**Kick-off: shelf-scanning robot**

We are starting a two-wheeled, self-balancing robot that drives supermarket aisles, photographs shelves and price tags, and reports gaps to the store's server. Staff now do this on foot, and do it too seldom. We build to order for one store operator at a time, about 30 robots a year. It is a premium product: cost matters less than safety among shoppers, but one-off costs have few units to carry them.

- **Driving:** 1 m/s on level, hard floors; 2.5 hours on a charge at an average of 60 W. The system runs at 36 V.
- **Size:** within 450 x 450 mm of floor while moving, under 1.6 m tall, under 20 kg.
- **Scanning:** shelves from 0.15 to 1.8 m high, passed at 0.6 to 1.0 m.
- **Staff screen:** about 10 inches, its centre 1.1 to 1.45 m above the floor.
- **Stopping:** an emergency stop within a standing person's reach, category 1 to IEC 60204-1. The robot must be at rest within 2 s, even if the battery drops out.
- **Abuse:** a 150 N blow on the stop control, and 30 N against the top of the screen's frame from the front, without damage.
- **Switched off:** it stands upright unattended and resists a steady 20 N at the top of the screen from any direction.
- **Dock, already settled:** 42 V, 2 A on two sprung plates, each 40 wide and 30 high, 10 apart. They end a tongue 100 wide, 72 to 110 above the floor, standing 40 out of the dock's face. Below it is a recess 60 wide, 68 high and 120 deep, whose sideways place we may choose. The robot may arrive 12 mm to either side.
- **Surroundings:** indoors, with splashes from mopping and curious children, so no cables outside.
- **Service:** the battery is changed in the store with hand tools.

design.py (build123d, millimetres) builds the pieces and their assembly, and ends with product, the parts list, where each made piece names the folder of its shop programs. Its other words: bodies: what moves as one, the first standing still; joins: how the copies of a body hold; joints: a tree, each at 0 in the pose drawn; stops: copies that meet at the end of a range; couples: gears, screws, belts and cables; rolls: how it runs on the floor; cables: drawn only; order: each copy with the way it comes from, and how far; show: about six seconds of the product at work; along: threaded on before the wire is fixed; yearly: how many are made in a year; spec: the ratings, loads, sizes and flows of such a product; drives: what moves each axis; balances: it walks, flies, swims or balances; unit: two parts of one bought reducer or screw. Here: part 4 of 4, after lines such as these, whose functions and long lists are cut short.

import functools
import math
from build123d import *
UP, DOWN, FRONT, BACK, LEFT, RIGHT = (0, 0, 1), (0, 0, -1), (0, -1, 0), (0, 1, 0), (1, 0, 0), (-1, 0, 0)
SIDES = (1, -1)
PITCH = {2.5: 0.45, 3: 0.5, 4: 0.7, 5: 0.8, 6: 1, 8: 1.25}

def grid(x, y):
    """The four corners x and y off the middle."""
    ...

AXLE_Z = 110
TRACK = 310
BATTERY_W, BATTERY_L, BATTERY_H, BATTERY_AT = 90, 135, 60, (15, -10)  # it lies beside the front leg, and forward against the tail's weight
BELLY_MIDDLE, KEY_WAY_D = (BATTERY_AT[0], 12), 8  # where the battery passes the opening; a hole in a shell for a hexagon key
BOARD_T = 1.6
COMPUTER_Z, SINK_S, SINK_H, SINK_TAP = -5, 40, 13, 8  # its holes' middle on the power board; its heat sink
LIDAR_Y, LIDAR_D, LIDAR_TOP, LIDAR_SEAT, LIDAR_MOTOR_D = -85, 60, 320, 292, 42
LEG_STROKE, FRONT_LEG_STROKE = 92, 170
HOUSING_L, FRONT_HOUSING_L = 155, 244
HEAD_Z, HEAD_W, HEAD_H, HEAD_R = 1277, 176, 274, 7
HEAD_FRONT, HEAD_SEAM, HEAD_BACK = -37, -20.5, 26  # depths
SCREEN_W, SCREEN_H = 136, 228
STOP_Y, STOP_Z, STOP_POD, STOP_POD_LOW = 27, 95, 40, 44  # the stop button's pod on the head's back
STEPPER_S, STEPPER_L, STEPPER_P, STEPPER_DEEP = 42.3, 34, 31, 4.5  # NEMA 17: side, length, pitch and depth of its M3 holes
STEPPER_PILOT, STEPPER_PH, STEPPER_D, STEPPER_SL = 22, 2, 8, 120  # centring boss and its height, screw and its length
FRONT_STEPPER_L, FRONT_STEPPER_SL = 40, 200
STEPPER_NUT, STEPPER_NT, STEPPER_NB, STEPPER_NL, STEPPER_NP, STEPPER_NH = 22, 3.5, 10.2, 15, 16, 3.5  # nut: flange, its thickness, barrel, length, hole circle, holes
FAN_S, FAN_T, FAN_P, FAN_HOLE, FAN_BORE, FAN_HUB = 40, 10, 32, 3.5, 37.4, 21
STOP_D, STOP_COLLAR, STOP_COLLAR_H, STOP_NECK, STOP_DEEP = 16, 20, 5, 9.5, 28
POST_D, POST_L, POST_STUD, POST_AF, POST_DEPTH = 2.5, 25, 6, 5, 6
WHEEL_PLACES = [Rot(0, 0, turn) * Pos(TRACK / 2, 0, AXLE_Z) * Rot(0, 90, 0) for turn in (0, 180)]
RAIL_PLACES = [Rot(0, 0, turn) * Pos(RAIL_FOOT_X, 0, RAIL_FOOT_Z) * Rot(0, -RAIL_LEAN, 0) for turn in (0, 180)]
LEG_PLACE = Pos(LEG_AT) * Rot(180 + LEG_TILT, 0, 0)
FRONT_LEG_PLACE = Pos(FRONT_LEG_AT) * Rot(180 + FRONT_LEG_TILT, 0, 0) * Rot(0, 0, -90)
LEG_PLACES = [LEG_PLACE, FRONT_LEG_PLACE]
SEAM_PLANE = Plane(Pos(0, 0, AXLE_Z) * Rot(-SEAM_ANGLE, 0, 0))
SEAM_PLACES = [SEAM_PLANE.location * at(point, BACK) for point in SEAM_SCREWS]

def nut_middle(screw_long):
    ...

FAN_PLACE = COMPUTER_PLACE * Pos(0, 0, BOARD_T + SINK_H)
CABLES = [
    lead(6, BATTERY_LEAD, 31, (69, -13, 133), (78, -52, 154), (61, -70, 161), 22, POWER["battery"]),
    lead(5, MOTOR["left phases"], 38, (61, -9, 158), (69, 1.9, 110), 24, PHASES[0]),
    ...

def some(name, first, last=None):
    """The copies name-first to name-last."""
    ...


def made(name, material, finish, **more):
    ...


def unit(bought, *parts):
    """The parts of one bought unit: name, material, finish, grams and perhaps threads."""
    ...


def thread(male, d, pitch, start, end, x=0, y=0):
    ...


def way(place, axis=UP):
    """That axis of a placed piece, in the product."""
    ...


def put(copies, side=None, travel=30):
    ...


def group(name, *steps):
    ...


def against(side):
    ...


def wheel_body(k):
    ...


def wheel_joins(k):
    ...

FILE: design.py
def wheel_steps(k):
    """The inner bearing runs on the axle's shank before the magnets reach the stator, and so pilots the rotor."""
    out, inner, outer = way(WHEEL_PLACES[k - 1]), 2 * k - 1, 2 * k
    return [
        *[group(f"cover {c}", put([f"Hub cover-{c}"]), put([f"Bearing outer ring-{c}", f"Bearing inner ring-{c}"], side, 20)) for c, side in ((inner, out), (outer, against(out)))],
        group(f"rotor {k}", put([f"Rim-{k}"]), put([f"@cover {inner}"], against(out), 20), put(some("Cover screw", 6 * inner - 5, 6 * inner), against(out), 20),
              put([f"Rotor ring-{k}", f"Rotor magnets-{k}"], out, 45), put([f"Tyre-{k}"], out, 55)),
        group(f"wheel {k}", put([f"Axle-{k}"]), put([f"Stator carrier-{k}"], against(out), 100), put([f"Stator {part}-{k}" for part in ("core", "winding", "terminals")], against(out), 100), put([f"@rotor {k}"], against(out), 110),
              put([f"@cover {outer}"], out, 70), put(some("Cover screw", 6 * outer - 5, 6 * outer), out, 20), put([f"Encoder ring-{k}"], against(out), 60)),
        group(f"clamp {k}", put([f"Axle clamp-{k}"]), put([f"Reader plate-{k}"], out), put(some("Reader plate screw", 2 * k - 1, 2 * k), out), put([f"Encoder reader-{k}"], out), put(some("Reader screw", 2 * k - 1, 2 * k), out)),
        put([f"@wheel {k}"], DOWN, 130), put([f"@clamp {k}"], DOWN, 40), put([f"Clamp cap-{k}", f"Slot liner-{k}"], UP), put(some("Clamp screw", 4 * k - 3, 4 * k), UP),
    ]


def leg_body(k, leg, nut):
    return [f"{leg}-1", f"{nut}-1", f"Leg foot-{k}", f"Guide screw-{k}", *some("Nut screw", 2 * k - 1, 2 * k)]


def leg_steps(k, leg, screw, nut, long):
    down, out = way(LEG_PLACES[k - 1]), way(LEG_PLACES[k - 1], FRONT)
    return [group(f"leg rod {k}", put([f"{leg}-1"]), put([f"{nut}-1"], against(down)), put(some("Nut screw", 2 * k - 1, 2 * k), against(down))),
            group(f"leg unit {k}", put([f"{leg} housing-1"]), *[put(some("Front housing insert", 1, 3), UP)] * (k == 2), put([f"Leg bush-{k}"], down), put([f"Bush keeper-{k}"], down), put(some("Keeper screw", 2 * k - 1, 2 * k), down),
                  put([f"@leg rod {k}"], against(down), long + 20), put([f"Guide screw-{k}"], out), put([f"{leg} motor caps-1", f"{leg} motor stator-1", f"{screw}-1"], against(down), long), put(some("Leg motor screw", 4 * k - 3, 4 * k), down, 10),
                  put(some("Limit switch", 2 * k - 1, 2 * k), out), put(some("Limit screw", 4 * k - 3, 4 * k), out))]


def leg_motor(leg, screw, nut, long, screw_long, stator_grams, screw_grams):
    return unit(f"lead screw stepper motor 17 x {long}, Tr8 x 2, {screw_long} long, rear shaft for a hexagon key",
                (f"{leg} motor caps", "die-cast aluminium", "aluminium", 54, *[thread(False, 3, 0.5, 0, -STEPPER_DEEP, x, y) for x, y in grid(STEPPER_P / 2, STEPPER_P / 2)]), (f"{leg} motor stator", "laminated steel", "black paint", stator_grams),
                (screw, "stainless steel 304", "rolled steel", screw_grams, thread(True, 8, 2, 3, screw_long)), (nut, "brass", "brass", 14, thread(False, 8, 2, *[nut_middle(screw_long) - side * STEPPER_NL / 2 for side in SIDES])))


def camera_steps(k, side):
    return [put([f"Camera-{k}"], side), put(some("Camera screw", 4 * k - 3, 4 * k), side)]


def panel_steps(k, front, back):
    return [group(f"panel {k}", put([front]), put([f"Camera window-{k}"], BACK), *camera_steps(k, BACK)), put([f"@panel {k}"], FRONT, 50), put([back], BACK), put(some("Panel screw", 3 * k - 2, 3 * k), BACK)]


WHITE = "#f1f1ee paint"
SEAM_WAY = way(SEAM_PLANE.location)
LEGS = [("Leg", "Lead screw", "Lead nut", LEG_PLACE, LEG_STROKE), ("Front leg", "Front lead screw", "Front lead nut", FRONT_LEG_PLACE, FRONT_LEG_STROKE)]
SCREWS = {
    "ISO10642 M4x16": ["Cover screw"], "ISO10642 M4x12": ["Reader plate screw", "Front housing screw"], "ISO10642 M6x20": ["Foot screw"], "ISO4762 M8x35": ["Clamp screw"], "ISO7380 M5x12": ["Rail screw"],
    "ISO4762 M5x6": ["Guide screw"], "ISO4762 M4x8": ["Strap screw"], "ISO4762 M4x10": ["Shroud screw"], "ISO4762 M4x12": ["Housing screw", "Shell screw"],
    "ISO4762 M2.5x6": ["Computer screw"], "ISO4762 M3x8": ["Leg motor screw", "USB hub screw"], "ISO4762 M3x10": ["Reader screw", "Nut screw", "Motor board screw", "Reserve board screw", "Seam screw"],
    "ISO4762 M3x12": ["Inertial board screw", "Deck screw", "Head screw"], "ISO4762 M3x16": ["Fan screw"], "ISO7380 M4x8": ["Belly screw"], "ISO7380 M4x10": ["Bracket screw", "Head plate screw"], "ISO7380 M4x16": ["Tongue screw"],
    "TAPPING 2.2x6.5": ["Nose board screw", "Camera screw"], "TAPPING 2.2x9.5": ["Limit screw"], "TAPPING 2.9x9.5": ["Contact screw", "Camera bracket screw", "Hood screw", "Keeper screw"], "TAPPING 2.9x13": ["Panel screw", "Tail screw"],
    "INSERT M3x6": ["Seam insert", "Deck insert", "Head insert"], "INSERT M4x8": ["Belly insert", "Front housing insert"], "ISO2338 5x16": ["Dowel", "Rail dowel"], "STANDOFF M2.5x8": ["Clinch standoff"], "CLINCH M3": ["Clinch nut"],
}

product = {
    "name": "Two-wheeled shelf-scanning robot",
    "yearly": 30,
    "pieces": {
        **made("Chassis plate", "aluminium 6061-T6", "aluminium"),
        **made("Axle", "steel C45", "blackened steel"),
        **{k: v for name in ("Stator carrier", "Rim", "Hub cover", "Axle clamp", "Clamp cap", "Mast foot", "Head block", "Leg", "Front leg") for k, v in made(name, "aluminium 6061-T6", "aluminium").items()},
        **{k: v for name in ("Reader plate", "Battery strap", "Lidar bracket", "Belly cover", "Head plate", "Bush keeper") for k, v in made(name, "aluminium 5052-H32", "aluminium").items()},
        **made("Mast rail", "aluminium 6063-T6", WHITE),
        **{k: v for name in ("Nose", "Apron", "Rear shell", "Tail cap", "Tower back", "Shroud", "Boot front", "Boot back", "Lower panel", "Lower back", "Camera hood", "Upper panel", "Upper back", "Bezel", "Head shell") for k, v in made(name, "PA12", WHITE).items()},
        **{k: v for name in ("Leg housing", "Front leg housing", "Camera bracket", "Slot liner") for k, v in made(name, "PA12", "grey plastic").items()},
        **made("Diffuser", "acrylic", "#25d395 plastic"),
        **made("Camera window", "acrylic", "clear"),
        **made("Charge contact", "brass C260", "nickel"),
        **{k: v for name in ("Battery pad", "Tablet pad", "Rail plug") for k, v in made(name, "foam", "black foam").items()},
        **made("Thermal pad", "silicone", "light blue rubber"),
        **{k: v for name in ("Motor board", "Inertial board", "Power board", "Reserve board", "Nose board") for k, v in made(name, "FR4", "green plastic").items()},
        **{name: {"bought": standard} for standard, names in SCREWS.items() for name in names},
        **{name: {"bought": "BEARING 6003-2RS C3", "material": "steel", "finish": "steel"} for name in ("Bearing inner ring", "Bearing outer ring")},
        "Lidar screw": {"bought": "ISO4762 M3x12", "finish": "blackened steel"},
        "Boot screw": {"bought": "TAPPING 2.9x13", "finish": "blackened steel"},
        **unit("frameless hub motor stator 109 x 24, 27 slots, 36 V 250 W, Hall sensors", ("Stator core", "laminated steel", "dark grey steel", 690), ("Stator winding", "copper", "copper", 330), ("Stator terminals", "pa6", "black plastic", 3)),
        **unit("frameless hub motor rotor 122 x 34, 30 magnets", ("Rotor ring", "mild steel S235", "zinc steel", 335), ("Rotor magnets", "neodymium", "nickel", 155)),
        **unit("solid honeycomb tyre 220 x 50, non-marking", ("Tyre", "rubber", "dark grey rubber", 780)),
        **unit("magnetic encoder ring 64, bore 44, 100 poles", ("Encoder ring", "stainless steel 430", "blackened steel", 105)),
        **unit("magnetic encoder reader, 25600 steps, 5 V 0.05 A", ("Encoder reader", "zinc die casting", "zinc", 20)),
        **unit("lithium-ion battery pack 36 V 6 Ah 216 Wh, 20 cells 18650 of 3 Ah, with protection board, thermistor and XT30 socket", ("Battery", "cells in shrink wrap", "blue plastic", 1160)),
        **leg_motor(*LEGS[0][:3], STEPPER_L, STEPPER_SL, 160, 35),
        **leg_motor(*LEGS[1][:3], FRONT_STEPPER_L, FRONT_STEPPER_SL, 220, 67),
        **unit("sintered bronze bush 16 x 22 x 16", ("Leg bush", "sintered bronze SINT-A50, oil-soaked", "bronze", 19)),
        **unit("rubber ferrule 22 x 20 for a 16 mm tube", ("Leg foot", "rubber", "black rubber", 6)),
        **unit("inductive limit switch 22 x 8 x 5, 5 V, range 2.5 mm", ("Limit switch", "pbt", "orange plastic", 3)),
        **unit("axial fan 40 x 40 x 10, 12 V, 11 m3/h", ("Fan frame", "pbt, glass-filled", "black plastic", 9.9), ("Fan rotor", "pbt, glass-filled", "dark grey plastic", 6.8)),
        **unit("single-board computer 85 x 56 with heat sink and wireless link, 5 V 10 W",
               ("Computer", "FR4 and aluminium", "dark green plastic", 85, *[thread(False, 3, 0.5, BOARD_T + SINK_H, BOARD_T + SINK_H - SINK_TAP, x, y) for x, y in grid(FAN_P / 2, FAN_P / 2)])),
        **unit("2D lidar 60 mm with its motor, 8 m, 5 V 2 W", ("Lidar base", "abs", "black plastic", 85), ("Lidar head", "abs", "black plastic", 40)),
        **unit("ultrasonic range sensor HC-SR04, 5 V 0.015 A", ("Sonar", "FR4 and aluminium", "black plastic", 9)),
        **unit("time-of-flight range sensor module, 5 V 0.02 A", ("Range sensor", "FR4 and pc", "black plastic", 2)),
        **unit("USB board camera 38 x 38, 13 megapixels, M12 lens of 100 degrees, 5 V 1 W", ("Camera", "FR4 and abs", "black plastic", 16)),
        **unit("panel tablet computer 10.4 inch, 248 x 157 x 7, without a cell, starts on power, USB-C 5 V 8 W", ("Tablet", "glass and aluminium", "#0b0c0e plastic", 476)),
        **unit("powered USB 3 hub, 4 ports, one of them USB-C with 5 V 3 A, 12 V in", ("USB hub", "abs", "black plastic", 35)),
        **unit("emergency stop button 16 mm, 30 mm head, twist release, 2 NC", ("Stop button body", "pa6", "black plastic", 5, thread(True, 16, 1, -9.5, -0.5)), ("Stop button head", "pa6", "red plastic", 6),
               ("Stop button nut", "pa6", "grey plastic", 1.5, thread(False, 16, 1, -5.9, -2)), ("Stop button contacts", "pa6", "grey plastic", 5)),
        **unit("round rocker switch, hole 15, on-off, 3 A 250 V", ("Power switch body", "pa6", "black plastic", 2.5), ("Power switch rocker", "pc", "black plastic", 0.6)),
        **unit("DC barrel socket, panel 5.5 x 2.5, M12, 48 V 2 A", ("Charge socket body", "pa6, glass-filled", "black plastic", 2, thread(True, 12, 1, -14, 0)), ("Charge socket metal", "brass, nickel-plated", "nickel", 0.4),
               ("Charge socket nut", "brass, nickel-plated", "nickel", 2, thread(False, 12, 1, -6.3, -2))),
        **unit("male-female hexagon standoff M2.5 x 25 + 6, 5 across flats, brass",
               ("Computer post", "brass", "brass", 4.6, thread(True, POST_D, PITCH[POST_D], -0.7, -POST_STUD), thread(False, POST_D, PITCH[POST_D], POST_L, POST_L - POST_DEPTH))),
        **unit("aluminium round spacer M3 x 3, plain, outside 6", ("Motor board spacer", "aluminium", "aluminium", 0.2), ("Reserve board spacer", "aluminium", "aluminium", 0.2)),
        **unit("aluminium round spacer M3 x 5, plain, outside 6", ("Inertial board spacer", "aluminium", "aluminium", 0.3)),
        **unit("split oblong rubber grommet for a slot 60 x 18, 2.5 mm panel", ("Grommet", "rubber", "black rubber", 2.6)),
    },
    "bodies": {
        "base": ["Chassis plate-1"],
        "left wheel": wheel_body(1),
        "right wheel": wheel_body(2),
        "leg": leg_body(1, "Leg", "Lead nut"),
        "lead screw": ["Lead screw-1"],
        "front leg": leg_body(2, "Front leg", "Front lead nut"),
        "front lead screw": ["Front lead screw-1"],
        "lidar head": ["Lidar head-1"],
        "fan rotor": ["Fan rotor-1"],
    },
    "joins": [
        *wheel_joins(1), *wheel_joins(2),
        *[[copy, "Mast foot-1", "press"] for copy in (*some("Dowel", 1, 2), *some("Rail dowel", 1, 4))],
        *[[copy, "Lidar bracket-1", "press"] for copy in some("Clinch standoff", 1, 4)],
        *[[copy, "Head plate-1", "press"] for copy in some("Clinch nut", 1, 2)],
        *[[copy, "Apron-1", "press"] for copy in ("Belly insert-2", "Belly insert-4")],
        *[[copy, "Rear shell-1", "press"] for copy in ("Belly insert-1", "Belly insert-3")],
        *[[copy, "Nose-1", "press"] for copy in (*some("Deck insert", 1, 2), *some("Seam insert", 1, 2))],
        *[[copy, "Front leg housing-1", "press"] for copy in some("Front housing insert", 1, 3)],
        *[[copy, "Bezel-1", "press"] for copy in some("Head insert", 1, 4)],
        *[[copy, "Apron-1", "glue"] for copy in (*some("Sonar", 1, 2), *some("Range sensor", 1, 2), "Diffuser-1")],
        *[[copy, "Chassis plate-1", "glue"] for copy in (*some("Battery pad", 1, 2), *some("Thermal pad", 1, 2), *some("Slot liner", 1, 2))],
        *[[copy, "Head plate-1", "glue"] for copy in some("Tablet pad", 1, 2)],
        *[[f"Camera window-{k + 1}", seat, "glue"] for k, seat in enumerate(("Lower panel-1", "Upper panel-1", "Head shell-1", "Head shell-1", "Camera hood-1", "Camera hood-1"))],
        *[join for k, (leg, *_) in enumerate(LEGS, 1) for join in ([f"Leg bush-{k}", f"{leg} housing-1", "press"], [f"Leg foot-{k}", f"{leg}-1", "press"])],
        ["Sonar-3", "Tail cap-1", "glue"], ["Power switch body-1", "Tower back-1", "snap"],
        *[[f"{name}-{k}", f"Mast rail-{k}", how] for name, how in (("Grommet", "snap"), ("Rail plug", "press")) for k in (1, 2)],
    ],

    "joints": [
        *[{"name": name, "type": "hinge", "on": "base", "moves": name, "at": [side * TRACK / 2, 0, AXLE_Z], "axis": LEFT} for name, side in (("left wheel", 1), ("right wheel", -1))],
        *[{"name": leg.lower(), "type": "slide", "on": "base", "moves": leg.lower(), "at": list(place.position), "axis": way(place), "range": [0, stroke]} for leg, _, _, place, stroke in LEGS],
        *[{"name": screw.lower(), "type": "hinge", "on": "base", "moves": screw.lower(), "at": list(place.position), "axis": way(place)} for _, screw, _, place, _ in LEGS],
        {"name": "lidar", "type": "hinge", "on": "base", "moves": "lidar head", "at": [0, LIDAR_Y, LIDAR_SEAT], "axis": UP},
        {"name": "fan", "type": "hinge", "on": "base", "moves": "fan rotor", "at": list(FAN_PLACE.position), "axis": FRONT},
    ],
    "stops": [{"joint": leg.lower(), "at": end, "between": [f"Guide screw-{k}", f"{leg} housing-1"]} for k, (leg, *_, stroke) in enumerate(LEGS, 1) for end in (0, stroke)],
    "couples": [{"follows": screw.lower(), "drive": leg.lower(), "ratio": -360 / 2, "between": [f"{screw}-1", f"{nut}-1"], "unit": True} for leg, screw, nut, *_ in LEGS],
    "drives": [
        # 1 m/s is the controller's limit; the clamp screws, at 8 N m, hold the axles' flats against the peak torque
        *[{"joint": name, "by": [f"Stator core-{k}", f"Rotor magnets-{k}"], "rated": 4.5, "peak": 12, "speed": 521} for k, name in ((1, "left wheel"), (2, "right wheel"))],
        # The legs run in at 40 mm/s. They run out at 25 mm/s on a quarter of their current, 50 N at most, and back off if they stall; only within 2 mm of the floor do they get all of it, slowly
        # Past the rear foot's place as the heel, they run out only to park: in the dock, or over floor that the robot has just backed off, with the range sensors clear
        *[{"joint": leg.lower(), "by": [f"{leg} motor caps-1", f"{screw}-1"], "rated": push, "peak": push, "speed": 40} for (leg, screw, *_), push in zip(LEGS, (120, 200))],
    ],
    "balances": True,
    "rolls": {"along": FRONT, "wheels": [["left wheel", "Tyre-1"], ["right wheel", "Tyre-2"]]},
    "cables": CABLES,
    "order": [  # the leads are laid as their pieces go in, and the lead screws are screwed into their nuts
        put(["Chassis plate-1"]),
        group("mast", put(["Mast foot-1"]), put(some("Dowel", 1, 2), DOWN),
              *[step for k, side in enumerate((way(place, LEFT) for place in RAIL_PLACES), 1)
                for step in (put(some("Rail dowel", 2 * k - 1, 2 * k), side), put([f"Mast rail-{k}"], side), put(some("Rail screw", 4 * k - 3, 4 * k - 2), side))],
              put(["Head block-1"], FRONT, 50), *[put(some("Rail screw", 4 * k - 1, 4 * k), way(RAIL_PLACES[k - 1], LEFT)) for k in (1, 2)]),
        put(["@mast"], UP), put(some("Foot screw", 1, 4), DOWN),
        *wheel_steps(1), *wheel_steps(2),
        *leg_steps(1, *LEGS[0][:3], HOUSING_L), put(["@leg unit 1"], BACK, 80), put(some("Housing screw", 1, 4), UP),
        *leg_steps(2, *LEGS[1][:3], FRONT_HOUSING_L), put(["@leg unit 2"], DOWN, 60), put(some("Front housing screw", 1, 3), UP),
        group("bracket", put(["Lidar bracket-1"]), put(some("Clinch standoff", 1, 4), BACK)),
        put(["@bracket"], FRONT), put(some("Bracket screw", 1, 4), FRONT),
        put([*some("Thermal pad", 1, 2), *some("Motor board spacer", 1, 5), *some("Inertial board spacer", 1, 4), *some("Reserve board spacer", 1, 4)], UP, 10),
        {"put": ["Motor board-1"], "path": [[0, 0, 2], [0, -90, 0]]}, put(some("Motor board screw", 1, 5), UP),
        put(["Inertial board-1"], UP), put(some("Inertial board screw", 1, 4), UP), put(["Reserve board-1"], UP), put(some("Reserve board screw", 1, 4), UP),
        put(["Power board-1"], FRONT, 90), put(some("Computer post", 1, 4), FRONT), put(["Computer-1"], FRONT, 70), put(some("Computer screw", 1, 4), FRONT),
        put(["Fan frame-1", "Fan rotor-1"], FRONT), put(some("Fan screw", 1, 4), FRONT),
        put(some("Battery pad", 1, 2), DOWN),
        put(some("Shroud", 1, 2), UP, 200), put(some("Shroud screw", 1, 8), UP, 15),
        group("nose", put(["Nose-1"]), put(some("Deck insert", 1, 2), BACK), put(some("Seam insert", 1, 2), way(SEAM_PLACES[0]))),
        group("front", put(["Apron-1"]), put(["Belly insert-2", "Belly insert-4"], DOWN), put(some("Charge contact", 1, 2), BACK), put(some("Contact screw", 1, 2), UP, 15),
              put([*some("Sonar", 1, 2), *some("Range sensor", 1, 2)], BACK, 20), put(["@nose"], SEAM_WAY), put(some("Seam screw", 1, 2), way(SEAM_PLACES[0])), put(["Diffuser-1"], FRONT), put(["Nose board-1"], BACK), put(some("Nose board screw", 1, 6), BACK)),
        put(["@front"], FRONT, 140), put(["Shell screw-2", "Shell screw-4"], DOWN, 80),
        group("rear", put(["Rear shell-1"]), put(["Belly insert-1", "Belly insert-3"], DOWN)),
        put(["@rear"], BACK, 250), put(["Shell screw-1", "Shell screw-3"], DOWN, 80),
        group("tail", put(["Tail cap-1"]), put(["Sonar-3"], FRONT, 40)),
        put(["@tail"], BACK, 60), put(some("Tail screw", 1, 4), BACK, 50), *[put([f"Leg foot-{k}"], way(place)) for k, place in enumerate(LEG_PLACES, 1)],
        group("switches", put(["Tower back-1"]), put(["Power switch body-1", "Power switch rocker-1"], BACK), put(["Charge socket body-1", "Charge socket metal-1"], BACK), put(["Charge socket nut-1"], FRONT)),
        put(["@switches"], BACK, 90), put(some("Deck screw", 1, 2), BACK, 80),
        put(["Lidar base-1", "Lidar head-1"], UP, 40), put(some("Lidar screw", 1, 4), UP),
        {"put": ["Boot front-1"], "path": [[0, -24, 0], [0, 0, 20], [0, -30, 0]]}, put(["Boot back-1"], BACK), put(some("Boot screw", 1, 2), FRONT, 35),
        *[step for k, place in enumerate(RAIL_PLACES, 1) for step in (put([f"Grommet-{k}"], way(place, RIGHT), 10), put([f"Rail plug-{k}"], way(place)))],
        group("low cameras", put(["Lower back-1"]), *camera_steps(5, LEFT), *camera_steps(6, RIGHT)),
        group("hood", put(["Camera hood-1"]), put(some("Camera window", 5, 6), FRONT, 40)),
        *panel_steps(1, "Lower panel-1", "@low cameras"), put(["@hood"], BACK, 50), put(some("Hood screw", 1, 2), BACK),
        *panel_steps(2, "Upper panel-1", "Upper back-1"), put(["Tongue screw-1"], BACK),
        group("head frame", put(["Head plate-1"]), put(some("Clinch nut", 1, 2), FRONT), put(some("Camera bracket", 1, 2), BACK), put(some("Camera bracket screw", 1, 4), FRONT),
              *camera_steps(3, LEFT), *camera_steps(4, RIGHT), put(["USB hub-1"], BACK), put(some("USB hub screw", 1, 2), BACK), put(some("Tablet pad", 1, 2), FRONT)),
        put(["@head frame"], FRONT, 60), put(some("Head plate screw", 1, 4), FRONT),
        group("face", put(["Bezel-1"]), put(some("Head insert", 1, 4), BACK), put(["Tablet-1"], BACK)),
        put(["@face"], FRONT),
        group("head back", put(["Head shell-1"]), put(some("Camera window", 3, 4), FRONT, 40), put(["Stop button body-1", "Stop button head-1"], UP),
              {"put": ["Stop button nut-1"], "path": [[0, 0, -8], [0, -60, 0]]}, put(["Stop button contacts-1"], FRONT, 60)),
        put(["@head back"], BACK, 60), put(some("Head screw", 1, 4), BACK, 60),
        # The battery goes in last, through the belly, as it does when it is changed: up in its strap, then forward
        group("pack", put(["Battery strap-1"]), put(["Battery-1"], UP, 70)),
        {"put": ["@pack"], "path": [[0, 0, -2], [0, BELLY_MIDDLE[1] - BATTERY_AT[1], 0], [0, 0, -90]]}, put(some("Strap screw", 1, 4), DOWN, 90), put(["Belly cover-1"], DOWN), put(some("Belly screw", 1, 4), DOWN),
    ],
    "show": [
        {"light": True, "seconds": 0.5},
        {"move": {"roll": 800, "lidar": 1440, "fan": 2880}, "seconds": 2},
        {"move": {"roll": 500, "lidar": 2160, "fan": 4320}, "seconds": 1},
        {"move": {"leg": LEG_STROKE, "front leg": FRONT_LEG_STROKE}, "seconds": 4.5},
    ],
    "spec": {
        "grams": 15500,
        "size": [394, None, 1414], "volts": 36, "watts": 60, "run_hours": 2.5,
        "loads": [*[{"joint": name, "newtons": 120} for name in ("leg", "front leg")], *[{"joint": name, "newton_metres": 12} for name in ("left wheel", "right wheel")],
                  {"on": "Bezel-1", "newtons": 30, "way": BACK, "at": [0, HEAD_FRONT, HEAD_Z + SCREEN_H / 2 + 10]},
                  {"on": "Stop button body-1", "newtons": 150, "way": DOWN, "at": [0, STOP_Y, HEAD_Z + STOP_Z + STOP_COLLAR_H]}],
    },
}
